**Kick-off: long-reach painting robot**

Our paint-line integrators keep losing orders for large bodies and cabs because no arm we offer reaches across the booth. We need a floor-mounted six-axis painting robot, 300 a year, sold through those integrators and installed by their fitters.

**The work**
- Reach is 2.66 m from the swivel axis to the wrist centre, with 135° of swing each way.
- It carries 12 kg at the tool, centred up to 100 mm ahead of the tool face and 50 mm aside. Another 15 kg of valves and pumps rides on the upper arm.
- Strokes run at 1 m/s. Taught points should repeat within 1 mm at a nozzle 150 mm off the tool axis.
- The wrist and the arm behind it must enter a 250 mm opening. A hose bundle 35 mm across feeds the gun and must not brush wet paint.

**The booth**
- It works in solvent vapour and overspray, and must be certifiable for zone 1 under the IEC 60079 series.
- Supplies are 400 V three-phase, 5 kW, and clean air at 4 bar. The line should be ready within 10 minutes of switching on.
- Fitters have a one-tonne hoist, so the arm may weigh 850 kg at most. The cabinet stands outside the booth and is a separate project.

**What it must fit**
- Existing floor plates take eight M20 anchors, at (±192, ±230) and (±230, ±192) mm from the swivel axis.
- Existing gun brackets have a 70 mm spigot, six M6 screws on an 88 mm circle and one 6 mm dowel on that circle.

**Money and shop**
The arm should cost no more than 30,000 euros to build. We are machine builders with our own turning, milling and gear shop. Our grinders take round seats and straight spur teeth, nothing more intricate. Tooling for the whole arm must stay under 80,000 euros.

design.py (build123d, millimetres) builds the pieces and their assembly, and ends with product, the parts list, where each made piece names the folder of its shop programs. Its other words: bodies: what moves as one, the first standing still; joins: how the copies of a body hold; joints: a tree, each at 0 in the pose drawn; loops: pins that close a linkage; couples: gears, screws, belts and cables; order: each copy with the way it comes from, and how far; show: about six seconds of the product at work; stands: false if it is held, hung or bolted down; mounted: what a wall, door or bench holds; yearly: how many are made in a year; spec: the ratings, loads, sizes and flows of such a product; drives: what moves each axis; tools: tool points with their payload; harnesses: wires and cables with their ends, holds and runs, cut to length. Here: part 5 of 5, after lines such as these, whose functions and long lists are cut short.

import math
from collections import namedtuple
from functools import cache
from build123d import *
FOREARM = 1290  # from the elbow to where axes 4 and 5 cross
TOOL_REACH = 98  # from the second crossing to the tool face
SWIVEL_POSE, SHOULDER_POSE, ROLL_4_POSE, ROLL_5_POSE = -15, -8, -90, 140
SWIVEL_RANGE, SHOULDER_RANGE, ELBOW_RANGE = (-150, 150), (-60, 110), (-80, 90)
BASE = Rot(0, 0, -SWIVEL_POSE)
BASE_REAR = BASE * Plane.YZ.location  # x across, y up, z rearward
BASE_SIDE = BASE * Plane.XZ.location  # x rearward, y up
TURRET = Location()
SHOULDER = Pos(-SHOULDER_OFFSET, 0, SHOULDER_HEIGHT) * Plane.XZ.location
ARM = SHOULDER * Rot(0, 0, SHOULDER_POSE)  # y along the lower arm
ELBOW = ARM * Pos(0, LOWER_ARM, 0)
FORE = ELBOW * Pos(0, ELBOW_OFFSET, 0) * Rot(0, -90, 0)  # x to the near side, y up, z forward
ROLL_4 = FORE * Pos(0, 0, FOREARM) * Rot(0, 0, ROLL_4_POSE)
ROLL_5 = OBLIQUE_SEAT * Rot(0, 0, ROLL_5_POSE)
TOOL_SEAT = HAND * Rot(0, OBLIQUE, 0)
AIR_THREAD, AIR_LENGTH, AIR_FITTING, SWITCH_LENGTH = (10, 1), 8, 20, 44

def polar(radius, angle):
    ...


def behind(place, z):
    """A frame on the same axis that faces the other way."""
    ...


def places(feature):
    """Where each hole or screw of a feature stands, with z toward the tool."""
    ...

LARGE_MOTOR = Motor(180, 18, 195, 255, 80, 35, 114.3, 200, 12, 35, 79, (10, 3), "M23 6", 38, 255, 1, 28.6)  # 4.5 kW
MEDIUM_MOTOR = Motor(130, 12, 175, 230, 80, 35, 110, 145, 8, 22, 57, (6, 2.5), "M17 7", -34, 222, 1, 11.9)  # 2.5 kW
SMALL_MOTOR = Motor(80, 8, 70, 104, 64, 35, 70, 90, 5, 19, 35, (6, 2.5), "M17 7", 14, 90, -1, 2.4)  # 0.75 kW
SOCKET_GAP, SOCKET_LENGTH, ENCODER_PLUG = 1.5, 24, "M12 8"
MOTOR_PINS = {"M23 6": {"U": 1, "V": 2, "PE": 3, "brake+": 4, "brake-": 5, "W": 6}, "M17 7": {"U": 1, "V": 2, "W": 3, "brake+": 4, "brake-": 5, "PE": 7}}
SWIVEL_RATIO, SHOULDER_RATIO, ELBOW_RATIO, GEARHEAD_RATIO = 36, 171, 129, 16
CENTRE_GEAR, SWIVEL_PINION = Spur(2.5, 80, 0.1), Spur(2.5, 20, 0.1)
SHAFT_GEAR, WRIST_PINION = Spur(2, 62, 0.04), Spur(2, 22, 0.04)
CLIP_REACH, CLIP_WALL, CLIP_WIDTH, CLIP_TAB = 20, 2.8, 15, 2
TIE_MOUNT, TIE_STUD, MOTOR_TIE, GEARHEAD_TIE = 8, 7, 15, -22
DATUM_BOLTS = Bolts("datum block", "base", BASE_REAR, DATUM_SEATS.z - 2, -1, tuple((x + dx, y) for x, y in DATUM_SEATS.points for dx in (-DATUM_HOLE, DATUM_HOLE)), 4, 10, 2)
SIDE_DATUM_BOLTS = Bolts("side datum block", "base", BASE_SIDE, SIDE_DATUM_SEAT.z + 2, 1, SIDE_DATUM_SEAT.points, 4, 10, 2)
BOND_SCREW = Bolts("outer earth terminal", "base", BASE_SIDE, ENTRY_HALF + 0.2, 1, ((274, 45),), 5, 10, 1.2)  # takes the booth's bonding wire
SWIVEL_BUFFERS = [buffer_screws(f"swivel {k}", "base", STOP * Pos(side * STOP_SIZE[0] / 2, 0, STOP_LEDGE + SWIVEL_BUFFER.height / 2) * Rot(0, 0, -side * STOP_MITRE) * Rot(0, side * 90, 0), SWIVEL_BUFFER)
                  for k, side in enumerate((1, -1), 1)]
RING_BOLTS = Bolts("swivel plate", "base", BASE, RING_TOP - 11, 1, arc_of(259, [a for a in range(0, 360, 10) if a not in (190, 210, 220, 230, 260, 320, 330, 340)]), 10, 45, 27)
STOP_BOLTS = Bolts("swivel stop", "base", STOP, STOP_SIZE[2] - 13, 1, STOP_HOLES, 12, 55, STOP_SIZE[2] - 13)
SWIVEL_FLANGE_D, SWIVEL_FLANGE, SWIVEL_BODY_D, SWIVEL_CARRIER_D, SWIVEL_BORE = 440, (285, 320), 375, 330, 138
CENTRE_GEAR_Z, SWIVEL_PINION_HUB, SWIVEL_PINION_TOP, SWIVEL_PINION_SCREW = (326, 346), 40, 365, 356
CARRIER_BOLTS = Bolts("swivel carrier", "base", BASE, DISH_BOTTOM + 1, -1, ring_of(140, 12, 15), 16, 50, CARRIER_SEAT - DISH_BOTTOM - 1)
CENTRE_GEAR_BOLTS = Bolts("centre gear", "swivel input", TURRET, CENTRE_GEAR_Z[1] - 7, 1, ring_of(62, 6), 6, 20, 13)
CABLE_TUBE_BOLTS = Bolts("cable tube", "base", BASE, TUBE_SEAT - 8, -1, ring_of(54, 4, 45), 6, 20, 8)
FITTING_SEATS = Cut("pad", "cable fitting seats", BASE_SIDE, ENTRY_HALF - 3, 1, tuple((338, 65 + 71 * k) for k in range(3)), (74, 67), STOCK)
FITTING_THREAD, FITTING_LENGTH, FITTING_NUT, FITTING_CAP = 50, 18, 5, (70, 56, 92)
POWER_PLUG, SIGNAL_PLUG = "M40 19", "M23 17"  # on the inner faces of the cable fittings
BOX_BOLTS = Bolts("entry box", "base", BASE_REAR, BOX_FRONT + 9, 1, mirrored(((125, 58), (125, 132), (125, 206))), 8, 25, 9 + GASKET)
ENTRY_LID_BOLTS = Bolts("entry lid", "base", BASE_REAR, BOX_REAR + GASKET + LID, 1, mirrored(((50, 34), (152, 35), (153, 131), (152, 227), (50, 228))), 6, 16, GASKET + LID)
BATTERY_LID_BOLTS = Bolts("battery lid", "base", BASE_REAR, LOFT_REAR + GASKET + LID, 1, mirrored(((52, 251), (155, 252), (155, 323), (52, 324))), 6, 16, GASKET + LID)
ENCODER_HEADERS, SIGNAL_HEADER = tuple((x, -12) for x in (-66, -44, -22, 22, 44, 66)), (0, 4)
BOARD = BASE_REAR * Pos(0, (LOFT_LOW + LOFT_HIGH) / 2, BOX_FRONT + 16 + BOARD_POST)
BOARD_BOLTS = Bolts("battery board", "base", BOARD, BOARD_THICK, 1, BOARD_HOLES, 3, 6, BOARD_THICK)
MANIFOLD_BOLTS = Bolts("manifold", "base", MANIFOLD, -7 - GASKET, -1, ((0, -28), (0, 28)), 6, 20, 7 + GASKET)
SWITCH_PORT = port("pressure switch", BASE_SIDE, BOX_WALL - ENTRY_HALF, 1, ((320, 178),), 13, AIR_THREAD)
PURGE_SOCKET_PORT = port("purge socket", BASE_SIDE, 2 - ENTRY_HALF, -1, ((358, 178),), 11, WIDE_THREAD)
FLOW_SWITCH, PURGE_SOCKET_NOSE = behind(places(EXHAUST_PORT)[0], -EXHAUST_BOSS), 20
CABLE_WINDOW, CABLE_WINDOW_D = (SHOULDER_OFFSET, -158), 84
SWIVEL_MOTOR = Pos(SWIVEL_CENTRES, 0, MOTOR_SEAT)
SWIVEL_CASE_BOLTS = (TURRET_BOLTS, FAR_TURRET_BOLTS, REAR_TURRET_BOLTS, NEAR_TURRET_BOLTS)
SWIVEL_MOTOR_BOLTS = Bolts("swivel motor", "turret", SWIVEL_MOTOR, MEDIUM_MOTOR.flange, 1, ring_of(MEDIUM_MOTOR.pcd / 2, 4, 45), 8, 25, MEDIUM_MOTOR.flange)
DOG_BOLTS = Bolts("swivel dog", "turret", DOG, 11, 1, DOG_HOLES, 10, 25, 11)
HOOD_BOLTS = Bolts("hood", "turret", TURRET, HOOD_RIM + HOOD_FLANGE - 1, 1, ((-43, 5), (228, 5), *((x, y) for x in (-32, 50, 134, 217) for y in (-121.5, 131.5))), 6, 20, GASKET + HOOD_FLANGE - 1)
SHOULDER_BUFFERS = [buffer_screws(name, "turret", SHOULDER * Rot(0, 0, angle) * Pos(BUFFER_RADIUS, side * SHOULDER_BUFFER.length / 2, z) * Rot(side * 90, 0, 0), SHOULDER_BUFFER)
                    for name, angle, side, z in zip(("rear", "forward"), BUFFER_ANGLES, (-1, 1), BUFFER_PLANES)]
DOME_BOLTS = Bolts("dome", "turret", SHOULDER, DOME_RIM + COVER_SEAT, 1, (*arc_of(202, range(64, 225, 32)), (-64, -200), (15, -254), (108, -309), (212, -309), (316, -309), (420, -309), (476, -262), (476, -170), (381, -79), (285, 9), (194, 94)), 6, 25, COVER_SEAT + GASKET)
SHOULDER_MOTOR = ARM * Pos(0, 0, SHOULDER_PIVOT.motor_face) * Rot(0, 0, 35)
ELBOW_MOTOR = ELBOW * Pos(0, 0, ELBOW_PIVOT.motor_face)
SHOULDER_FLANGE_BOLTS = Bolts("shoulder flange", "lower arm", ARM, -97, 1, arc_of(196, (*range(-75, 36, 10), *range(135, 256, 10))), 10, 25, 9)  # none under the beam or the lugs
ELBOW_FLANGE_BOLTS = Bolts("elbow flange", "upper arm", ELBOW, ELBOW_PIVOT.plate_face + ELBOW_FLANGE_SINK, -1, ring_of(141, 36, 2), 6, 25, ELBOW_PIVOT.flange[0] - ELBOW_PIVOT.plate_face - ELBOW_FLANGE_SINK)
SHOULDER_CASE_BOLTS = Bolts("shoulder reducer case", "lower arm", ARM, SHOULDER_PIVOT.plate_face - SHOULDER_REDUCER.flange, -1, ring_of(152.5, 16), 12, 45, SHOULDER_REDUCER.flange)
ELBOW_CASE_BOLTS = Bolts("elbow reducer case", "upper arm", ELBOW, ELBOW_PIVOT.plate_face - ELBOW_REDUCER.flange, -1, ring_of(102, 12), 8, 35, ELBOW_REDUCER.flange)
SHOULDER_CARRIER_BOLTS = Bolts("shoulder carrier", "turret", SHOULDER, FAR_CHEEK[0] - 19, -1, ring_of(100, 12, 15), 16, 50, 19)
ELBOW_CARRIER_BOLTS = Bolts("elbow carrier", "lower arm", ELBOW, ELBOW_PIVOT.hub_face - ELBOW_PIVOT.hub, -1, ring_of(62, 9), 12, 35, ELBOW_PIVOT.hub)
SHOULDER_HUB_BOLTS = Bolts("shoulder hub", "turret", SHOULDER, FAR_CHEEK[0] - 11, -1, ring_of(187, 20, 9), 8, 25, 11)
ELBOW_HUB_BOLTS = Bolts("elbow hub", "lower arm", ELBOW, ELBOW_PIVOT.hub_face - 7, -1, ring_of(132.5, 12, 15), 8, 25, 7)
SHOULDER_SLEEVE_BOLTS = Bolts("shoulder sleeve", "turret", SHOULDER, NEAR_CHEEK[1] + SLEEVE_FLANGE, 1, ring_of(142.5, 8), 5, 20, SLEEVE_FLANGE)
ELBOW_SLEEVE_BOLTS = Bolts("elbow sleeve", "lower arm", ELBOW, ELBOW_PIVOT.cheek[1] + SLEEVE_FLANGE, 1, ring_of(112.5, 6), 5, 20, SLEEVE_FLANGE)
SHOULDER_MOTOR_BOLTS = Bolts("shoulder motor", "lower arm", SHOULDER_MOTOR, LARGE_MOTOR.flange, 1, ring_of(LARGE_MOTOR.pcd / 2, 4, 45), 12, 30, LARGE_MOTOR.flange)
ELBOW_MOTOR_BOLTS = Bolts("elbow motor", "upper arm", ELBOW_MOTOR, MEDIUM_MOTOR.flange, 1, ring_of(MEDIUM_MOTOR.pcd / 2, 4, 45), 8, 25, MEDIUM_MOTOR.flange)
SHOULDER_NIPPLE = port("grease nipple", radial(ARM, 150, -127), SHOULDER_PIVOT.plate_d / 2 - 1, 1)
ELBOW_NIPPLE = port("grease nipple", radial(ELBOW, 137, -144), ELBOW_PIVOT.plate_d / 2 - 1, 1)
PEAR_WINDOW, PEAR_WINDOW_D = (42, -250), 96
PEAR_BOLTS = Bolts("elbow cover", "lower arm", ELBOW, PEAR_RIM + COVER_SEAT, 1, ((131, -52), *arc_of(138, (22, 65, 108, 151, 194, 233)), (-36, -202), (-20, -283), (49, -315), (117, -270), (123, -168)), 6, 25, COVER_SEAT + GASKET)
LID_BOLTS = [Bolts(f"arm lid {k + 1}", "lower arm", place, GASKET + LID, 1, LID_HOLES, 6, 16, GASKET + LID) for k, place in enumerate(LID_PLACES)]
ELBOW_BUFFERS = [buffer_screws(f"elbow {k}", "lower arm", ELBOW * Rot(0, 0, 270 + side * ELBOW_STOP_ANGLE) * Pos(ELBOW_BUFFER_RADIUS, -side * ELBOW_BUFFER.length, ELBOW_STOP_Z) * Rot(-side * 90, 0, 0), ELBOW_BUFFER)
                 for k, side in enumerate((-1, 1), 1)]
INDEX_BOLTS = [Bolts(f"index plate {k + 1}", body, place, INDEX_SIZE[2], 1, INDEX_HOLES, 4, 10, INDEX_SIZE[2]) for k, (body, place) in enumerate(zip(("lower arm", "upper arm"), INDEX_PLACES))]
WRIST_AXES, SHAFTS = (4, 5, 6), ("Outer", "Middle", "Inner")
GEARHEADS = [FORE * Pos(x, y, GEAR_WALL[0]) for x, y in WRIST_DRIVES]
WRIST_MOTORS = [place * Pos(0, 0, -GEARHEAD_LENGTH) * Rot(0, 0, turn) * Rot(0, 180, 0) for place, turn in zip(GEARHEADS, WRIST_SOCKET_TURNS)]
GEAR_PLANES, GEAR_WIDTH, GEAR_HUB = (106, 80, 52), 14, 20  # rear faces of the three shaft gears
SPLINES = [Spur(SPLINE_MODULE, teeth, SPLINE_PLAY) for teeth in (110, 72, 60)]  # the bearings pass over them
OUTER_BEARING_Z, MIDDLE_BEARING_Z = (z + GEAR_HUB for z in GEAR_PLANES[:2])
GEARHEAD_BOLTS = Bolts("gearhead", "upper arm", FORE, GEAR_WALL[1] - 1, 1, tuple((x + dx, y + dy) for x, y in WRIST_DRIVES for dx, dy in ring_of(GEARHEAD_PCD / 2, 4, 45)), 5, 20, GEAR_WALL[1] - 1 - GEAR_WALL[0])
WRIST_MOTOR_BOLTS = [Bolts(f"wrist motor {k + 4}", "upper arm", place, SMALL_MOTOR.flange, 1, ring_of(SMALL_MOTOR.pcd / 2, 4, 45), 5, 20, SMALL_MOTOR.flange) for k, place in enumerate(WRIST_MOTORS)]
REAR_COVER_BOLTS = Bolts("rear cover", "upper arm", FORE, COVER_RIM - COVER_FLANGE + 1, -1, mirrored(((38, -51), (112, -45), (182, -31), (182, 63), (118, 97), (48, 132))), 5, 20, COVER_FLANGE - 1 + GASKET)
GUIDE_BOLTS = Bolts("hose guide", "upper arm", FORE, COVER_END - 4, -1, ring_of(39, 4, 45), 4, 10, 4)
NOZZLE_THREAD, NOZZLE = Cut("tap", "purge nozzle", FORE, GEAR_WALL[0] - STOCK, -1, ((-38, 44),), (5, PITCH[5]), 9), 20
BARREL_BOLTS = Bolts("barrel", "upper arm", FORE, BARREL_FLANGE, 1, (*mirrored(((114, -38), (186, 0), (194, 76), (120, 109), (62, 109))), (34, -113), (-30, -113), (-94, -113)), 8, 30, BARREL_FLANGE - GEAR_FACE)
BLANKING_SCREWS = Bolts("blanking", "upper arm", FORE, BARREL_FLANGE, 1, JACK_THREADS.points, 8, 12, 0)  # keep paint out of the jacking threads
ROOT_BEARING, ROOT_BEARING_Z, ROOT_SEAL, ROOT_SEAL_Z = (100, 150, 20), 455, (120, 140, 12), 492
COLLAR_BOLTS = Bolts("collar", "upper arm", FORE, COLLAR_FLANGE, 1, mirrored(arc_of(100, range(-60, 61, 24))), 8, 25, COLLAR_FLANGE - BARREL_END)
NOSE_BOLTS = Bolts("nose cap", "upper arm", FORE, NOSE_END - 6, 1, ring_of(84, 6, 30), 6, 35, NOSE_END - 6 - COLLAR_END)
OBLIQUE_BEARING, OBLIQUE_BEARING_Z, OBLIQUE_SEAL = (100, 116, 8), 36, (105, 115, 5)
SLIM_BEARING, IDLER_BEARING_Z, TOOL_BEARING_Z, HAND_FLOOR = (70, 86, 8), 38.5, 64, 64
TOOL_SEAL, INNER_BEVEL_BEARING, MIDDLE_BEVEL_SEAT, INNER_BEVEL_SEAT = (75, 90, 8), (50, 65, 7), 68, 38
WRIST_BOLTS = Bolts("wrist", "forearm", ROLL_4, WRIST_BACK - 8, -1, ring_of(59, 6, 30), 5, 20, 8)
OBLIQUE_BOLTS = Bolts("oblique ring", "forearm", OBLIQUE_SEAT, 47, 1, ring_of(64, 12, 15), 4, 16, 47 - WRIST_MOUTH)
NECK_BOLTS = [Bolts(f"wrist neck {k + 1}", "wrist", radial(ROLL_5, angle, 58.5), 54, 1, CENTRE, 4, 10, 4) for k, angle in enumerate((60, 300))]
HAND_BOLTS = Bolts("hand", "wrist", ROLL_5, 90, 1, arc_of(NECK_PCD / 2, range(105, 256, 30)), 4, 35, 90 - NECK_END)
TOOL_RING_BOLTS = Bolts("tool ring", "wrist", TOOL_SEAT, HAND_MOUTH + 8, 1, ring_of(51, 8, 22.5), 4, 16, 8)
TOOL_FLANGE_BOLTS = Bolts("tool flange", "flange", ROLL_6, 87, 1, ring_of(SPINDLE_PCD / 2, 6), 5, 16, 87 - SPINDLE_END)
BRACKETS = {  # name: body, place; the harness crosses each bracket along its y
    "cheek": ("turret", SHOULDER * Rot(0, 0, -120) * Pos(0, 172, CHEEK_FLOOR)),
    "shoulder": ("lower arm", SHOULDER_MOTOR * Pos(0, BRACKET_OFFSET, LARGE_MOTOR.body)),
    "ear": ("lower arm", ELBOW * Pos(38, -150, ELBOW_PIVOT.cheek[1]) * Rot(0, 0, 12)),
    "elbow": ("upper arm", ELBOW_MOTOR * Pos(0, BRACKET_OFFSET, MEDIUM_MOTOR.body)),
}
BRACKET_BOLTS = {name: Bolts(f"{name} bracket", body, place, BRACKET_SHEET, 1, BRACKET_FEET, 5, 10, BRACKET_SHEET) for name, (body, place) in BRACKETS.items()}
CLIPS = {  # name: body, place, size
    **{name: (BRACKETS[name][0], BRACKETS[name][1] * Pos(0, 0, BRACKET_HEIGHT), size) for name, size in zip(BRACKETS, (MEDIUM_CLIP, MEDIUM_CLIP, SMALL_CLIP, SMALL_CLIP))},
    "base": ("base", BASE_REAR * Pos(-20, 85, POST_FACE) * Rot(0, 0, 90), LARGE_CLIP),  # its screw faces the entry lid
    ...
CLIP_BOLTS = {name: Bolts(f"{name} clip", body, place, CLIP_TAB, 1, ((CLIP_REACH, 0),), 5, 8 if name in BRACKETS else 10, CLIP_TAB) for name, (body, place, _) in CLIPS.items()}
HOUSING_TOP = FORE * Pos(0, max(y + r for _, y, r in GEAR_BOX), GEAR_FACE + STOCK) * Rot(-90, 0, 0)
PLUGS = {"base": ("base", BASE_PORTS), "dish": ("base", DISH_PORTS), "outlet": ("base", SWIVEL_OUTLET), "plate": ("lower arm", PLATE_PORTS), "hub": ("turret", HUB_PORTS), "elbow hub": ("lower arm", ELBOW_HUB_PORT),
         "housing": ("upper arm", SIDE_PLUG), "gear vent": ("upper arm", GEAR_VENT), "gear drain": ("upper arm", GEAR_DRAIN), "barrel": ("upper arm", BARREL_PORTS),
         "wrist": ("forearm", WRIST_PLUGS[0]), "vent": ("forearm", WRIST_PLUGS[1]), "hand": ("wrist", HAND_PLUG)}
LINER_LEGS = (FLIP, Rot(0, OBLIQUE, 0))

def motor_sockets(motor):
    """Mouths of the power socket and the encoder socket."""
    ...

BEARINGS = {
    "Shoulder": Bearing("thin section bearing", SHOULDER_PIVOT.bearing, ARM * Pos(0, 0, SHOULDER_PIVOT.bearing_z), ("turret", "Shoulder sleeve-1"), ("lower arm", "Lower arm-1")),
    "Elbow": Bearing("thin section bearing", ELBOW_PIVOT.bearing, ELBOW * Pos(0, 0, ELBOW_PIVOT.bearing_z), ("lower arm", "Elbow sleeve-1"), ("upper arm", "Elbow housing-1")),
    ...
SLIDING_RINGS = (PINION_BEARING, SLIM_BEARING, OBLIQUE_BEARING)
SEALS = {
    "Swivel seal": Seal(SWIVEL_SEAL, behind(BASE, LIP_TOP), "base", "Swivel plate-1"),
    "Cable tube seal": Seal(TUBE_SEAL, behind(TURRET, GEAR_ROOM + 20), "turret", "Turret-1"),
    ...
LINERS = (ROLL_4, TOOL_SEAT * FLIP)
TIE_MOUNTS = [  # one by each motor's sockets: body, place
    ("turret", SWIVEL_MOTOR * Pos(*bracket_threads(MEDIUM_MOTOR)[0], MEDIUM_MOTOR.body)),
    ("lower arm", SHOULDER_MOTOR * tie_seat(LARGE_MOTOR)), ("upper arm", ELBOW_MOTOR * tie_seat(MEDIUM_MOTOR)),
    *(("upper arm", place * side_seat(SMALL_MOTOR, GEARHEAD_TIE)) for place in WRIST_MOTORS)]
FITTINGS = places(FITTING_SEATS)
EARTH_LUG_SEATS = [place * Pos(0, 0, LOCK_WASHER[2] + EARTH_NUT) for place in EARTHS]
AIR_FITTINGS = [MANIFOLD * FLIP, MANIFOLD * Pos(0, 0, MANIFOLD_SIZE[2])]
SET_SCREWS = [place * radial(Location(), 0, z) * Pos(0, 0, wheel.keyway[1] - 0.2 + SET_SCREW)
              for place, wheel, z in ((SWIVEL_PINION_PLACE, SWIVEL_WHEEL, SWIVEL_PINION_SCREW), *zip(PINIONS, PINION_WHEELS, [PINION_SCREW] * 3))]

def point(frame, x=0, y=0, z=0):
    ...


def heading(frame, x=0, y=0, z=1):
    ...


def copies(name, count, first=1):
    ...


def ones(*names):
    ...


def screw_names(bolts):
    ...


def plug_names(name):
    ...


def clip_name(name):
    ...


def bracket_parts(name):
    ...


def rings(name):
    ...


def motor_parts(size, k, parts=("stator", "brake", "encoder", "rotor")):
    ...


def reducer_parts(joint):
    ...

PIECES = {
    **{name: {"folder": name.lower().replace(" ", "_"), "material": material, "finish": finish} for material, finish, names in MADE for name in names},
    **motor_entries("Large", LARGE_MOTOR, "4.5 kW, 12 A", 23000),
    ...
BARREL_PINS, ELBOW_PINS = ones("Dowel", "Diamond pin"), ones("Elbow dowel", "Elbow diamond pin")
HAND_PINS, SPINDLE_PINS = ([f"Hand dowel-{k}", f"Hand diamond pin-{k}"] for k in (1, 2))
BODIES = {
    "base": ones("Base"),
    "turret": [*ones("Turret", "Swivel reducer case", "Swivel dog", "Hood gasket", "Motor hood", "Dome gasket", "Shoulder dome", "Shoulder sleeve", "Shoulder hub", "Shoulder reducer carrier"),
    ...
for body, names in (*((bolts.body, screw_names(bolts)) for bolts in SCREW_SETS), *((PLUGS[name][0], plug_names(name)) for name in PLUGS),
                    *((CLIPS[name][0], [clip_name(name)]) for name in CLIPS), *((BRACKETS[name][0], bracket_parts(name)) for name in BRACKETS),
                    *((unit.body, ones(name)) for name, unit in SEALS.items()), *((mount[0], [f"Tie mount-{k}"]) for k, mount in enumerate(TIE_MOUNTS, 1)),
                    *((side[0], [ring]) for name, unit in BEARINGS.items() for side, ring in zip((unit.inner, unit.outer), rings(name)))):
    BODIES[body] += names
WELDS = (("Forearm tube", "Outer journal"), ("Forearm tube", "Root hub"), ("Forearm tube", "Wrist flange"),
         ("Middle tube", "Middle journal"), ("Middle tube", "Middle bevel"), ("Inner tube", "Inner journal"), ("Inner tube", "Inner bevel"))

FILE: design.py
# Screws are of class 10.9 and set with sealing thread locker; those over gaskets are drawn only until the sheet is squeezed to size.
# Metal-to-metal flanges that hold grease or air get liquid gasket, and bearing rings in unground seats retaining compound
JOINS = [
    *([*ones(*pair), "weld"] for pair in WELDS),
    *([ring, side[1], "press"] for name, unit in BEARINGS.items() for side, ring in zip((unit.inner,) if unit.size in SLIDING_RINGS else (unit.inner, unit.outer), rings(name))),
    *([part, "Neck bevel-1", "press"] for part in ("Seal sleeve-1", *HAND_PINS)),
    *([f"{name}-1", unit.housing, "press"] for name, unit in SEALS.items()),
    *([pin, "Elbow housing-1", "press"] for pin in BARREL_PINS),
    *([pin, "Elbow motor plate-1", "press"] for pin in ELBOW_PINS),
    *([pin, "Tool bevel-1", "press"] for pin in SPINDLE_PINS),
    *([pin, piece, "press"] for pin, piece in zip(copies("Stop pin", 2), ones("Swivel plate", "Turret"))),
    *([ferrule, f"Hose liner-{k // 2 + 1}", "glue"] for k, ferrule in enumerate(copies("Liner ferrule", 4))),
    *([*pair, "press"] for pair in zip(copies("Liner seal", 4), copies("Liner ferrule", 4))),
    *([*reversed(bracket_parts(name)), "press"] for name in BRACKETS),
]


def hinge(name, on, moves, frame, way=1, z=0, limits=None):
    return {"name": name, "type": "hinge", "on": on, "moves": moves, "at": point(frame, z=z), "axis": heading(frame, z=way), **({"range": limits} if limits else {})}


def couple(follows, drive, ratio, follower, driver, unit=False):
    return {"follows": follows, "drive": drive, "ratio": ratio, "between": [follower, driver], **({"unit": True} if unit else {})}


JOINTS = [
    hinge("swivel", "base", "turret", TURRET, z=SWIVEL_FLANGE[0], limits=[end - SWIVEL_POSE for end in SWIVEL_RANGE]),
    hinge("shoulder", "turret", "lower arm", SHOULDER, limits=[end - SHOULDER_POSE for end in SHOULDER_RANGE]),
    hinge("elbow", "lower arm", "upper arm", ELBOW, -1, limits=list(ELBOW_RANGE)),
    hinge("forearm roll", "upper arm", "forearm", FORE, z=ROOT_BEARING_Z, limits=[-720, 720]),
    hinge("oblique roll", "forearm", "wrist", ROLL_5, z=OBLIQUE_BEARING_Z, limits=[-720, 720]),
    hinge("tool roll", "wrist", "flange", TOOL_SEAT, z=TOOL_BEARING_Z, limits=[-410, 410]),
    hinge("swivel input", "turret", "swivel input", TURRET, z=CENTRE_GEAR_Z[0]),
    hinge("swivel rotor", "turret", "swivel rotor", SWIVEL_MOTOR),
    hinge("shoulder rotor", "lower arm", "shoulder rotor", SHOULDER_MOTOR),
    hinge("elbow rotor", "upper arm", "elbow rotor", ELBOW_MOTOR, -1),
    hinge("middle shaft", "forearm", "middle shaft", FORE, z=MIDDLE_BEARING_Z),
    hinge("inner shaft", "middle shaft", "inner shaft", ROLL_4, z=-INNER_BEVEL_SEAT),
    hinge("middle gear", "upper arm", "middle gear", FORE, z=GEAR_PLANES[1]),
    hinge("inner gear", "upper arm", "inner gear", FORE, z=GEAR_PLANES[2]),
    hinge("idler", "wrist", "idler", ROLL_5, z=IDLER_BEARING_Z),
    *(hinge(f"{part} {axis}", "upper arm", f"{part} {axis}", place) for axis, place in zip(WRIST_AXES, GEARHEADS) for part in ("pinion", "rotor")),
]
# Each inner shaft rides in the one round it, so its spline turns its gear by the sum of the rolls up to its own.
SPLINE_LOOPS = [{"between": [f"{shaft} shaft", f"{shaft} gear"], "at": point(FORE, spline.module * spline.teeth / 2, z=z + 5), "axis": heading(FORE)}
                for shaft, spline, z in zip(("middle", "inner"), SPLINES[1:], GEAR_PLANES[1:])]
SPUR_RATIO, SWIVEL_SPUR_RATIO = SHAFT_GEAR.teeth / WRIST_PINION.teeth, CENTRE_GEAR.teeth / SWIVEL_PINION.teeth
COUPLES = [
    couple("swivel input", "swivel", -SWIVEL_RATIO, "Swivel reducer input-1", "Swivel reducer case-1", True),
    couple("swivel rotor", "swivel input", -SWIVEL_SPUR_RATIO, "Swivel pinion-1", "Centre gear-1"),
    couple("shoulder rotor", "shoulder", -SHOULDER_RATIO, "Shoulder reducer input-1", "Shoulder reducer case-1", True),
    couple("elbow rotor", "elbow", -ELBOW_RATIO, "Elbow reducer input-1", "Elbow reducer case-1", True),
    couple("middle shaft", "oblique roll", 1, "Middle bevel-1", "Neck bevel-1"),
    couple("idler", "tool roll", 1, "Idler bevel-1", "Tool bevel-1"),
    couple("inner shaft", "idler", 1, "Inner bevel-1", "Idler bevel-1"),
    *(couple(f"pinion {axis}", drive, -SPUR_RATIO, f"{shaft} pinion-1", f"{shaft} gear-1") for axis, shaft, drive in zip(WRIST_AXES, SHAFTS, ("forearm roll", "middle gear", "inner gear"))),
    *(couple(f"rotor {axis}", f"pinion {axis}", GEARHEAD_RATIO, f"Gearhead input-{k}", f"Gearhead output-{k}", True) for k, axis in enumerate(WRIST_AXES, 1)),
]
EFFICIENCY, PEAK = 0.8, 2.5
# Rated and peak N m at the joint that the gearheads and the small bevel gears bear; the amplifiers' current limits keep to them.
GEARHEAD_LIMITS, SMALL_BEVEL_LIMITS = (110, 175), (50, 90)


def drive(joint, size, k, motor, ratio, speed, limits=(math.inf, math.inf), coupled=None):
    rated, peak = (min(round(share * motor.torque * ratio * EFFICIENCY), limit) for share, limit in zip((1, PEAK), limits))
    return {"joint": joint, "by": motor_parts(size, k, ("stator", "rotor")), "rated": rated, "peak": peak, "speed": speed, "brake": True, **({"with": coupled} if coupled else {})}


DRIVES = [
    drive("swivel", "Medium", 1, MEDIUM_MOTOR, SWIVEL_RATIO * SWIVEL_SPUR_RATIO, 120),
    drive("shoulder", "Large", 1, LARGE_MOTOR, SHOULDER_RATIO, 100),
    drive("elbow", "Medium", 2, MEDIUM_MOTOR, ELBOW_RATIO, 120),
    drive("forearm roll", "Small", 1, SMALL_MOTOR, GEARHEAD_RATIO * SPUR_RATIO, 360, GEARHEAD_LIMITS),
    drive("oblique roll", "Small", 2, SMALL_MOTOR, GEARHEAD_RATIO * SPUR_RATIO, 420, GEARHEAD_LIMITS, "forearm roll"),
    drive("tool roll", "Small", 3, SMALL_MOTOR, GEARHEAD_RATIO * SPUR_RATIO, 530, SMALL_BEVEL_LIMITS, "oblique roll"),  # its motor turns with the forearm roll too
]

# ---------------------------------------------------------------- order of assembly
def named(names):
    names = [names] if isinstance(names, str) else names
    return [name if name[0] == "@" or name.rpartition("-")[2].isdigit() else f"{name}-1" for name in names]


def first(names):
    return {"put": named(names)}


def put(names, frame, way, travel):
    return {"put": named(names), "from": heading(frame, z=way), "travel": travel}


def led(names, frame, *moves):
    """Comes in by several straight moves, given from its place outward."""
    return {"put": named(names), "path": [heading(frame, *move) for move in moves]}


def group(name, *steps_of_group):
    return {"group": name, "steps": list(steps_of_group)}


def fasten(*sets):
    return [put(screw_names(bolts), bolts.frame, bolts.way, bolts.length + 2 * bolts.m) for bolts in sets]


def fasten_singly(bolts, travel):
    return [put(name, bolts.frame, bolts.way, travel) for name in screw_names(bolts)]


def mount(names, bolts, travel):
    """A piece goes on from the side of its screws, and these follow."""
    return [*(put(name, bolts.frame, bolts.way, travel) for name in named(names)), *fasten(bolts)]


def close(*names):
    return [put(plug_names(name), PLUGS[name][1].frame, PLUGS[name][1].way, 20) for name in names]


def buffers_on(name, sets):
    return [step for k, bolts in enumerate(sets, 1) for step in (put(f"{name}-{k}", bolts.frame, 1, 20), put(screw_names(bolts), bolts.frame, 1, 60))]


def bracket_on(name, travel):
    sheet, nut = bracket_parts(name)
    return [group(f"{name} bracket", first(sheet), put(nut, BRACKETS[name][1], -1, 60)), *mount(f"@{name} bracket", BRACKET_BOLTS[name], travel)]


def tie_mount_on(axis):
    return put(f"Tie mount-{axis}", TIE_MOUNTS[axis - 1][1], 1, 40)


def gearhead(k):
    return group(f"gearhead {k + 4}", first([f"Gearhead {part}-{k + 1}" for part in ("case", "input", "output")]), tie_mount_on(k + 4),
                 put(f"@pinion {k + 4}", FORE, 1, 40), put(f"Set screw-{k + 2}", SET_SCREWS[k + 1], 1, 50))


def sealed_liner(k):
    return group(f"liner {k + 1}", first(f"Hose liner-{k + 1}"), *(put(f"Liner {part}-{2 * k + n}", LINERS[k] * leg, 1, 15) for part in ("ferrule", "seal") for n, leg in enumerate(LINER_LEGS, 1)))


ORDER = [
    first("Base"),
    put(copies("Anchor bolt", 8), BASE, 1, 40),
    put(copies("Datum block", 2), BASE_REAR, -1, 20), *fasten(DATUM_BOLTS), *mount("Short datum block", SIDE_DATUM_BOLTS, 20),
    *close("base"), *mount("Earth lock washer-3", BOND_SCREW, 20),
    *mount(["Entry box gasket", "Entry box"], BOX_BOLTS, 30),
    put([*copies("Power feed-through", 2), "Signal feed-through"], BASE_SIDE, 1, 40), put(copies("Feed-through cap", 3), BASE_SIDE, 1, 40),
    *(led(f"Feed-through nut-{k}", BASE_SIDE, (0, 0, -90), (0, 130 - y, 0), (150, 0, 0)) for k, (_, y) in enumerate(FITTING_SEATS.points, 1)),
    *(led(name, BASE_SIDE, (0, 0, 20), (100, 0, 0)) for name in ("Manifold gasket", "Air manifold")), *fasten(MANIFOLD_BOLTS),
    put("Air fitting-1", AIR_FITTINGS[0], 1, 30), put("Air fitting-2", AIR_FITTINGS[1], 1, 30),
    *(led(name, BASE_SIDE, (0, 0, 60), (0, -60, 0), (150, 0, 0)) for name in ("Flow switch", "Pressure switch")), put(["Exhaust valve", "Purge feed-through"], BASE_SIDE, -1, 30),
    put(copies("Board post", 6), BASE_REAR, 1, 160), *mount("Battery board", BOARD_BOLTS, 160),
    *(put(copies(name, 2), BASE_REAR, 1, 30) for name in ("Earth stud", "Earth lock washer", "Earth nut")),
    group("swivel unit", first("Swivel plate"), put(reducer_parts("Swivel"), BASE, 1, 160), *fasten(CARRIER_BOLTS), *mount("Centre gear", CENTRE_GEAR_BOLTS, 50),
          *mount("Cable tube", CABLE_TUBE_BOLTS, 220), *close("dish", "outlet"), put("Swivel seal", BASE, 1, 60), put("Stop pin-1", BASE, 1, 80)),
    *mount("@swivel unit", RING_BOLTS, 120), group("swivel stop", first("Swivel stop"), *buffers_on("Swivel buffer", SWIVEL_BUFFERS)), *mount("@swivel stop", STOP_BOLTS, 80),
    group("turret", first("Turret"), put("Cable tube seal", TURRET, -1, 80), put("Stop pin-2", TURRET, -1, 70), *mount("Swivel dog", DOG_BOLTS, 60), put(copies("Eye bolt", 4), TURRET, 1, 40),
          *buffers_on("Stop buffer", SHOULDER_BUFFERS), put("Grease nipple-3", TURRET, 1, 30)),
    put("@turret", TURRET, 1, 100), *fasten(*SWIVEL_CASE_BOLTS),
    group("swivel motor", first(motor_parts("Medium", 1)), put("Swivel pinion", TURRET, -1, 50), put("Set screw-1", SET_SCREWS[0], 1, 80), tie_mount_on(1)),
    *mount("@swivel motor", SWIVEL_MOTOR_BOLTS, 320),
    group("lower arm", first("Lower arm"), put("Shoulder motor plate", ARM, -1, 60), *close("plate"), *fasten_singly(SHOULDER_FLANGE_BOLTS, 60), put("Grease nipple-1", SHOULDER_NIPPLE.frame, 1, 30),
          put(rings("Shoulder"), ARM, 1, 50), put("Shoulder drum seal", ARM, 1, 30), *mount("Index plate-1", INDEX_BOLTS[0], 30), *buffers_on("Elbow buffer", ELBOW_BUFFERS)),
    led("@lower arm", SHOULDER, (*polar(600, 140), 0)),
    # Each case seal follows its reducer, in sight and with its lip trailing.
    put(reducer_parts("Shoulder"), ARM, -1, 160), *fasten(SHOULDER_CASE_BOLTS), put("Shoulder case seal", SHOULDER, -1, 110),
    *mount("Shoulder hub", SHOULDER_HUB_BOLTS, 30), *fasten(SHOULDER_CARRIER_BOLTS), *close("hub"),
    *mount("Shoulder sleeve", SHOULDER_SLEEVE_BOLTS, 100),
    group("shoulder motor", first(motor_parts("Large", 1)), tie_mount_on(2)), *mount("@shoulder motor", SHOULDER_MOTOR_BOLTS, 380),
    *bracket_on("cheek", 60), *bracket_on("shoulder", 60),
    group("elbow plate", first("Elbow motor plate"), put(ELBOW_PINS, ELBOW, 1, 40)),
    group("elbow housing", first("Elbow housing"), put("@elbow plate", ELBOW, -1, 130), *fasten(ELBOW_FLANGE_BOLTS), put("Grease nipple-2", ELBOW_NIPPLE.frame, 1, 20),
          put("Grease nipple-4", HOUSING_TOP, 1, 20), *close("gear vent", "gear drain"),
          put(rings("Elbow"), ELBOW, 1, 160), put("Elbow drum seal", ELBOW, 1, 150), *mount("Index plate-2", INDEX_BOLTS[1], 30), *close("housing"),
          put(BARREL_PINS, FORE, 1, 30), put("Purge nozzle", FORE, -1, 220)),
    led("@elbow housing", ELBOW, (0, 350, 0)),
    put(reducer_parts("Elbow"), ELBOW, -1, 120), *fasten(ELBOW_CASE_BOLTS), put("Elbow case seal", ELBOW, -1, 60),
    *mount("Elbow hub", ELBOW_HUB_BOLTS, 30), *fasten(ELBOW_CARRIER_BOLTS), *close("elbow hub"),
    *mount("Elbow sleeve", ELBOW_SLEEVE_BOLTS, 160),
    group("elbow motor", first(motor_parts("Medium", 2)), tie_mount_on(3)), *mount("@elbow motor", ELBOW_MOTOR_BOLTS, 380),
    *bracket_on("ear", 80), *bracket_on("elbow", 80),
    # The clips go in with the harness, and are screwed down once it lies in its place.
    *(put(clip_name(name), place, 1, 30) for name, (_, place, _) in CLIPS.items()), *fasten(*CLIP_BOLTS.values()), put(copies("Earth nut", 2, 3), BASE_REAR, 1, 30),
    *(group(f"pinion {axis}", first(f"{shaft} pinion"), put(rings(f"{shaft} pinion"), FORE, 1, 20)) for axis, shaft in zip(WRIST_AXES, SHAFTS)),
    *(step for k in range(3) for step in (gearhead(k), put(f"@gearhead {k + 4}", FORE, -1, 300))), *fasten(GEARHEAD_BOLTS),
    group("nose cap", first("Nose cap"), put("Root seal", FORE, -1, 30)),
    group("middle shaft", first("Middle tube"), put("Middle journal", FORE, -1, 30), put("Middle bevel", FORE, 1, 30), put("Bevel shim-1", FORE, -1, FOREARM), put(rings("Middle bevel"), FORE, -1, FOREARM)),
    group("inner shaft", first("Inner tube"), put("Inner journal", FORE, -1, 30), put("Inner bevel", FORE, 1, 30), put("Inner bevel shim", FORE, -1, FOREARM), put(rings("Inner bevel"), FORE, -1, FOREARM)),
    group("forearm", first("Forearm tube"), put("Root hub", FORE, -1, 400), put("Outer journal", FORE, -1, 30), put("Wrist flange", FORE, 1, 30),
          put("@nose cap", FORE, -1, 450), put(rings("Root"), FORE, -1, 400), put("Root nut", FORE, -1, 400), put("Collar", FORE, -1, 400), *fasten(NOSE_BOLTS),
          put("Barrel", FORE, -1, 350), *fasten(COLLAR_BOLTS), *close("barrel"), put(rings("Outer shaft"), FORE, -1, 60),
          put("Outer gear", FORE, -1, 60), put("Outer gear retainer", FORE, -1, 20),
          put("@middle shaft", FORE, 1, FOREARM), put(rings("Middle shaft"), FORE, -1, 50), put("Middle shim", FORE, -1, 40), put("Middle gear", FORE, -1, 60), put("Middle gear retainer", FORE, -1, 20),
          put("@inner shaft", FORE, 1, FOREARM), put("Inner gear retainer-1", FORE, -1, 60), put("Inner gear", FORE, -1, 60), put("Inner gear retainer-2", FORE, -1, 40)),
    # The forearm slides on with no press fit, while the pinions still turn freely into mesh; the braked motors follow.
    put("@forearm", FORE, 1, 160), *fasten_singly(BARREL_BOLTS, 50), *fasten(BLANKING_SCREWS),
    put(rings("Inner shaft"), FORE, -1, 220), put("Inner shim", FORE, -1, 240), put("Inner shaft retainer", FORE, -1, 240),
    *(step for k, bolts in enumerate(WRIST_MOTOR_BOLTS, 1) for step in (put(motor_parts("Small", k), FORE, -1, 120), *fasten(bolts))),
    group("idler", first("Idler bevel"), put(rings("Idler"), ROLL_5, -1, 40), put("Idler retainer", ROLL_5, -1, 40)),
    group("tool spindle", first("Tool bevel"), put(SPINDLE_PINS, TOOL_SEAT, 1, 20), *(put(names, TOOL_SEAT, 1, 30) for names in ("Bevel shim-2", rings("Tool"), "Bevel shim-3"))),
    sealed_liner(0), sealed_liner(1), group("oblique ring", first("Oblique ring"), put("Oblique seal", ROLL_5, 1, 20)),
    group("neck", first("Neck bevel"), put(HAND_PINS, ROLL_5, 1, 20), put(rings("Oblique"), ROLL_5, 1, 50), put("@oblique ring", ROLL_5, 1, 50), put("Seal sleeve", ROLL_5, 1, 40),
          put("@idler", ROLL_5, 1, 60), put("Idler spacer", ROLL_5, 1, 40), put("@liner 1", ROLL_5, -1, 40), put("@liner 2", ROLL_5, 1, 40)),
    group("wrist", first("Wrist body"), *mount("@neck", OBLIQUE_BOLTS, 100), *close("wrist", "vent"),
          put("Hand body", ROLL_5, 1, 100), put(screw_names(HAND_BOLTS), ROLL_5, 1, 90), *fasten(*NECK_BOLTS), put("@tool spindle", TOOL_SEAT, 1, 70),
          *mount("Tool ring", TOOL_RING_BOLTS, 30), put("Tool seal", TOOL_SEAT, 1, 20), *mount("Tool flange", TOOL_FLANGE_BOLTS, 30), *close("hand")),
    put("@wrist", ROLL_4, 1, 80), *fasten_singly(WRIST_BOLTS, 30),
    *(led(name, TURRET, (0, 0, 5), (25, 0, 0), (0, 0, 80)) for name in ("Hood gasket", "Motor hood")), led(screw_names(HOOD_BOLTS), TURRET, (0, 0, 90), (60, 0, 0)),
    *mount(["Dome gasket", "Shoulder dome"], DOME_BOLTS, 140), put("Elbow cover gasket", ELBOW, 1, 120), put("Elbow cover", ELBOW, 1, 120), put(screw_names(PEAR_BOLTS), ELBOW, 1, 130),
    *(step for k in (0, 1) for step in mount([f"Arm lid gasket-{k + 1}", f"Arm lid-{k + 1}"], LID_BOLTS[k], 30)),
    *mount(["Rear cover gasket", "Rear cover"], REAR_COVER_BOLTS, 100),
    group("hose guide", first("Hose guide"), put("Hose guide O-ring-1", FORE, 1, 250), put("Hose guide O-ring-2", FORE, 1, 20), put("Inner shaft seal", FORE, 1, 20)), *mount("@hose guide", GUIDE_BOLTS, 260),
    *mount(["Entry lid gasket", "Entry lid"], ENTRY_LID_BOLTS, 60), *mount(["Battery lid gasket", "Battery lid"], BATTERY_LID_BOLTS, 30),
]

# ---------------------------------------------------------------- wiring
# The controller stands in a cabinet outside the booth, and its cables plug into the feed-throughs.
#   Motors: 400 V from six servo amplifiers (peak 20, 35, 20 and 3 x 7 A), three by each power feed-through.
#   Brakes: 24 V, up to 1 A each, from the amplifiers' brake outputs, by the same plugs. They close without current.
#   Earth: one power cable's to the base, the other's to the entry box, and a wire to each motor, whose flange earths the link that carries it.
#     Covers are bonded by their screws, which bear on seats that are masked from the paint. The gun has its own lead.
#   Encoders: 5 V, 0.6 A in all, through the fuse on the battery board. They are geared and don't need the 3.6 V of its cells.
#     Each has a cable of three pairs to the board. Its screen is earthed through the board's posts, and goes on to the controller.
#   Purge air: the hose takes it to the wrist motors, and it flows back through every chamber to the flow switch and the relief valve.
#   Purge switches: 24 V, 20 mA, through barriers, on a cable and a blue lead of their own. The main contactors close only after
#     eight minutes of unbroken flow at the outlet (PURGE_MINUTES: 800 l, or 5.7 fillings of the chambers), and drop when the pressure is lost.
MOTORS = (  # place, motor, mm2 and amps of a phase, amps of the brake
    (SWIVEL_MOTOR, MEDIUM_MOTOR, 1.5, 7, 0.8), (SHOULDER_MOTOR, LARGE_MOTOR, 2.5, 12, 1), (ELBOW_MOTOR, MEDIUM_MOTOR, 1.5, 7, 0.8),
    *((place, SMALL_MOTOR, 0.75, 2.2, 0.4) for place in WRIST_MOTORS))
AXIS_NUMBERS = range(1, len(MOTORS) + 1)
CORE_COLOURS = ("red", "black", "orange", "brown", "blue", "white", "screen")
POWER_WIRE, BRAKE_WIRE = "{} mm2 PTFE 600 V flex {}", 0.5


def encoder_nets(axis):
    return "+5V", "GND", "VBAT", "GND", f"DATA{axis}_P", f"DATA{axis}_N", "SCREEN"


SIGNAL_NETS = ("VIN", "GND", *(net for axis in AXIS_NUMBERS for net in encoder_nets(axis)[4:6]), "SCREEN")
SIGNAL_COLOURS = (*CORE_COLOURS[:2], *CORE_COLOURS[4:6] * len(MOTORS), "grey")


def socket_end(copy, kind, mouth):
    return {"on": copy, "by": kind, "at": point(mouth), "out": heading(mouth), "row": heading(mouth, 1, 0, 0)}


def board_end(number):
    return {"board": "Battery board-1", "ref": f"J{number}"}


def breakout(frame, at, along):
    return {"at": point(frame, *at), "along": heading(frame, *along)}


def motor_ends(axis):
    (place, motor), stator, ends = MOTORS[axis - 1][:2], DRIVES[axis - 1]["by"][0], {}
    for part, plug, mouth, way in zip(("motor", "encoder"), (motor.plug, ENCODER_PLUG), motor_sockets(motor), (180, 205)):
        more = {"after": stator} if axis in WRIST_AXES else {"exit": heading(place, *polar(1, way), 0), "row": heading(place, *polar(1, way + 90), 0)} if axis == 1 else {}  # angled plugs under the hood
        ends[f"{part} {axis}"] = {**socket_end(stator, plug, place * mouth), **more}
    return {**ends, f"header {axis}": {**board_end(axis), "keyed": f"marker sleeve {axis}"}}


def motor_wires(axis):
    (_, motor, size, amps, brake_amps), (fitting, before) = MOTORS[axis - 1], divmod(axis - 1, len(WRIST_AXES))
    cores = (("U", f"U{axis}", size, "black", amps), ("V", f"V{axis}", size, "brown", amps), ("W", f"W{axis}", size, "grey", amps), ("PE", "PE", size, "green-yellow", 0),
             ("brake+", f"BRAKE{axis}+", BRAKE_WIRE, "red", brake_amps), ("brake-", f"BRAKE{axis}-", BRAKE_WIRE, "white", brake_amps))
    return [[net, f"supply {fitting + 1}.{before * len(cores) + pole}", f"motor {axis}.{MOTOR_PINS[motor.plug][lead]}", POWER_WIRE.format(*kind), load]
            for pole, (lead, net, *kind, load) in enumerate(cores, 1)]


def encoder_cable(axis):
    cores = [[net, str(pin), str(pin), colour, 0.1 if pin < 3 else 0.01] for pin, (net, colour) in enumerate(zip(encoder_nets(axis), CORE_COLOURS), 1)]
    return {"kind": "3x2x0.14 screened robot cable", "d": 4.5, "from": f"header {axis}", "to": f"encoder {axis}", "cores": cores}


def sleeved(*via):
    return {"via": list(via), "cover": "braid"}


WIRED_AFTER = clip_name(list(CLIPS)[-1])
ARM_HARNESS = {
    "name": "Arm", "after": WIRED_AFTER,
    "ends": {
        **{name: end for axis in AXIS_NUMBERS for name, end in motor_ends(axis).items()},
        **{f"supply {k}": {**socket_end(f"Power feed-through-{k}", POWER_PLUG, behind(place, -FITTING_LENGTH)), "keyed": f"insert turned to key {k}"} for k, place in enumerate(FITTINGS[:2], 1)},
        **{name: {"on": f"Earth stud-{k}", "by": "ring M5", "at": point(place), "out": heading(BASE, *way), "row": heading(BASE_REAR)}
           for k, (name, place, way) in enumerate(zip(("box earth", "base earth"), EARTH_LUG_SEATS, ((0, 1, 0), (0, 1, 0))), 1)},
        "air in": socket_end("Air fitting-2", "fitting", AIR_FITTINGS[1] * Pos(0, 0, AIR_FITTING)),
        "air out": socket_end("Purge nozzle-1", "fitting", places(NOZZLE_THREAD)[0] * Pos(0, 0, NOZZLE)),
    },
    "holds": {
        **{name: {"by": clip_name(name), **breakout(place, (0, 0, size / 2 + CLIP_WALL), (0, 1, 0))} for name, (_, place, size) in CLIPS.items()},
        **{f"tie {axis}": {"tie": f"Tie mount-{axis}", **breakout(place, (0, 0, TIE_MOUNT + bundle / 2), (0, 1, 0))} for axis, (_, place), bundle in zip(AXIS_NUMBERS, TIE_MOUNTS, (9, 18, 16, 9, 9, 9))},
        "encoders": breakout(BASE, (346, 10, 185), (-1, 1, -3)), "entry": breakout(BASE, (268, 42, 88), (-1, 0, 0)),
        "duct": breakout(FORE, (0, -88, -6), (-2, 5, 0)),
    },
    "runs": [
        ["supply 1", 135, "entry"], ["supply 2", 145, "entry"], ["encoders", 135, "entry"], ["air in", 110, "entry"], ["supply 2", 115, "box earth"], ["entry", 105, "base earth"],
        *([f"header {axis}", length, point(BOARD, x, -45, 44), "encoders"] for axis, (x, _), length in zip(AXIS_NUMBERS, ENCODER_HEADERS, (150, 140, 125, 125, 130, 140))),
        sleeved("entry", 85, "base"),
        # Across the swivel the wires lie loose, with no braid, and are laid untwisted at the middle of its range.
        ["base", 780, point(BASE, 160, -110, 75), point(BASE, 50, -70, 85), point(BASE, 0, 0, 200), "chamber"],
        sleeved("chamber", 170, point(TURRET, 25, -25, 605), "tie 1"), ["tie 1", 70, "motor 1"], ["tie 1", 110, "encoder 1"],
        sleeved("chamber", 360, point(TURRET, 0, -55, 590), point(SHOULDER, *CABLE_WINDOW, 140), "cheek"),
        sleeved("cheek", 415, "shoulder"),
        ["shoulder", 105, "motor 2"], ["shoulder", 110, "encoder 2"], sleeved("shoulder", 125, "tie 2"),
        sleeved("tie 2", 445, point(ARM, -50, 140, -5), "waist"),
        sleeved("waist", 315, "neck"),
        sleeved("neck", 360, point(ELBOW, *PEAR_WINDOW, 110), "ear"),
        sleeved("ear", 280, "elbow"),
        ["elbow", 75, "motor 3"], ["elbow", 85, "encoder 3"], sleeved("elbow", 105, "tie 3"),
        sleeved("tie 3", 130, "duct"),
        sleeved("duct", 215, point(FORE, 35, -42, -4), point(FORE, 85, -26.5, 6), point(FORE, 125, -8, 3), "tie 4"),
        sleeved("duct", 215, point(FORE, 28, -40, -10), point(FORE, 40, 7, 0), point(FORE, 45, 55, 3), "tie 5"),
        sleeved("duct", 215, point(FORE, -35, -42, 0), point(FORE, -85, -26.5, 6), point(FORE, -125, -8, 3), "tie 6"),
        ["duct", 160, point(FORE, -28, -40, -14), point(FORE, -40, 7, -17), "air out"],
        *([f"tie {axis}", length, f"{part} {axis}"] for axis in WRIST_AXES for part, length in (("motor", 65), ("encoder", 76))),
    ],
    "wires": [*(wire for axis in AXIS_NUMBERS for wire in motor_wires(axis)),
              *(["PE", f"supply {k}.19", f"{name} earth.1", POWER_WIRE.format(2.5, "green-yellow")] for k, name in enumerate(("base", "box"), 1))],
    "cables": [*map(encoder_cable, AXIS_NUMBERS), {"kind": "PU hose", "d": 6, "from": "air in", "to": "air out"}],
}
SIGNAL_LEAD = {
    "name": "Signal lead", "after": WIRED_AFTER,
    "ends": {"controller": socket_end("Signal feed-through-1", SIGNAL_PLUG, behind(FITTINGS[2], -FITTING_LENGTH)), "board": board_end(7)},
    "runs": [{"via": ["controller", 170, point(BOARD, -5, -45, 22), point(BOARD, 0, -12, 45), "board"], "cover": "twisted"}],
    "wires": [[net, f"controller.{pin}", f"board.{pin}", f"0.25 mm2 flex {colour}", 0.6 if pin < 3 else 0.02] for pin, (net, colour) in enumerate(zip(SIGNAL_NETS, SIGNAL_COLOURS), 1)],
}
PURGE_SWITCHES = {"pressure": places(SWITCH_PORT)[0], "flow": FLOW_SWITCH}
SWITCH_PINS = (1, 4)  # a make contact to IEC 60947-5-2
PURGE_LEAD = {
    "name": "Purge lead", "after": WIRED_AFTER,
    "ends": {"barriers": socket_end("Purge feed-through-1", "M12 4", behind(places(PURGE_SOCKET_PORT)[0], -PURGE_SOCKET_NOSE)),
             **{name: {**socket_end(f"{name.capitalize()} switch-1", "M8 4", place * Pos(0, 0, SWITCH_LENGTH)), "keyed": f"marker sleeve {name}"} for name, place in PURGE_SWITCHES.items()}},
    "runs": [{"via": ["barriers", 70, name], "cover": "blue sleeve"} for name in PURGE_SWITCHES],
    "wires": [[f"{name.upper()}_{core}", f"barriers.{2 * k + core}", f"{name}.{pin}", "0.25 mm2 flex blue", 0.02] for k, name in enumerate(PURGE_SWITCHES) for core, pin in enumerate(SWITCH_PINS, 1)],
}
HARNESSES = [ARM_HARNESS, SIGNAL_LEAD, PURGE_LEAD]

SHOW = (
    (-40, 35, 30, 90, 40, 60, 1.3), (45, 35, 30, 170, -20, -60, 1.5), (45, 50, 5, 170, 40, -60, 0.7),
    (-40, 50, 5, 10, 100, 120, 1.5), (0, -36, -40, -60, -80, 0, 1.4), (0, 0, 0, 0, 0, 0, 0.9))

product = {
    "name": "Long-reach six-axis painting robot",
    "yearly": 300,
    "pieces": PIECES,
    "bodies": BODIES,
    "joins": JOINS,
    "joints": JOINTS,
    "loops": SPLINE_LOOPS,
    "couples": COUPLES,
    "drives": DRIVES,
    "tools": [{"on": "Tool flange-1", "at": point(TOOL_SEAT, z=TOOL_REACH), "payload_kg": 12}],
    "order": ORDER,
    "harnesses": HARNESSES,
    "show": [{"move": {axis["joint"]: angle for axis, angle in zip(DRIVES, angles)}, "seconds": seconds} for *angles, seconds in SHOW],
    "stands": False,
    "mounted": ["Base-1", *copies("Anchor bolt", 8)],  # the bolts go on into the floor
    "spec": {"grams": 740000, "volts": 400, "watts": 5000, "mates": [["Tool flange-1", "PCD 88"]],
             "flows": [{"of": "air", "bar": 4, "in": point(AIR_FITTINGS[0], z=AIR_FITTING - 2), "out": point(AIR_FITTINGS[1], z=AIR_FITTING - 2), "bore": 4}]},
}
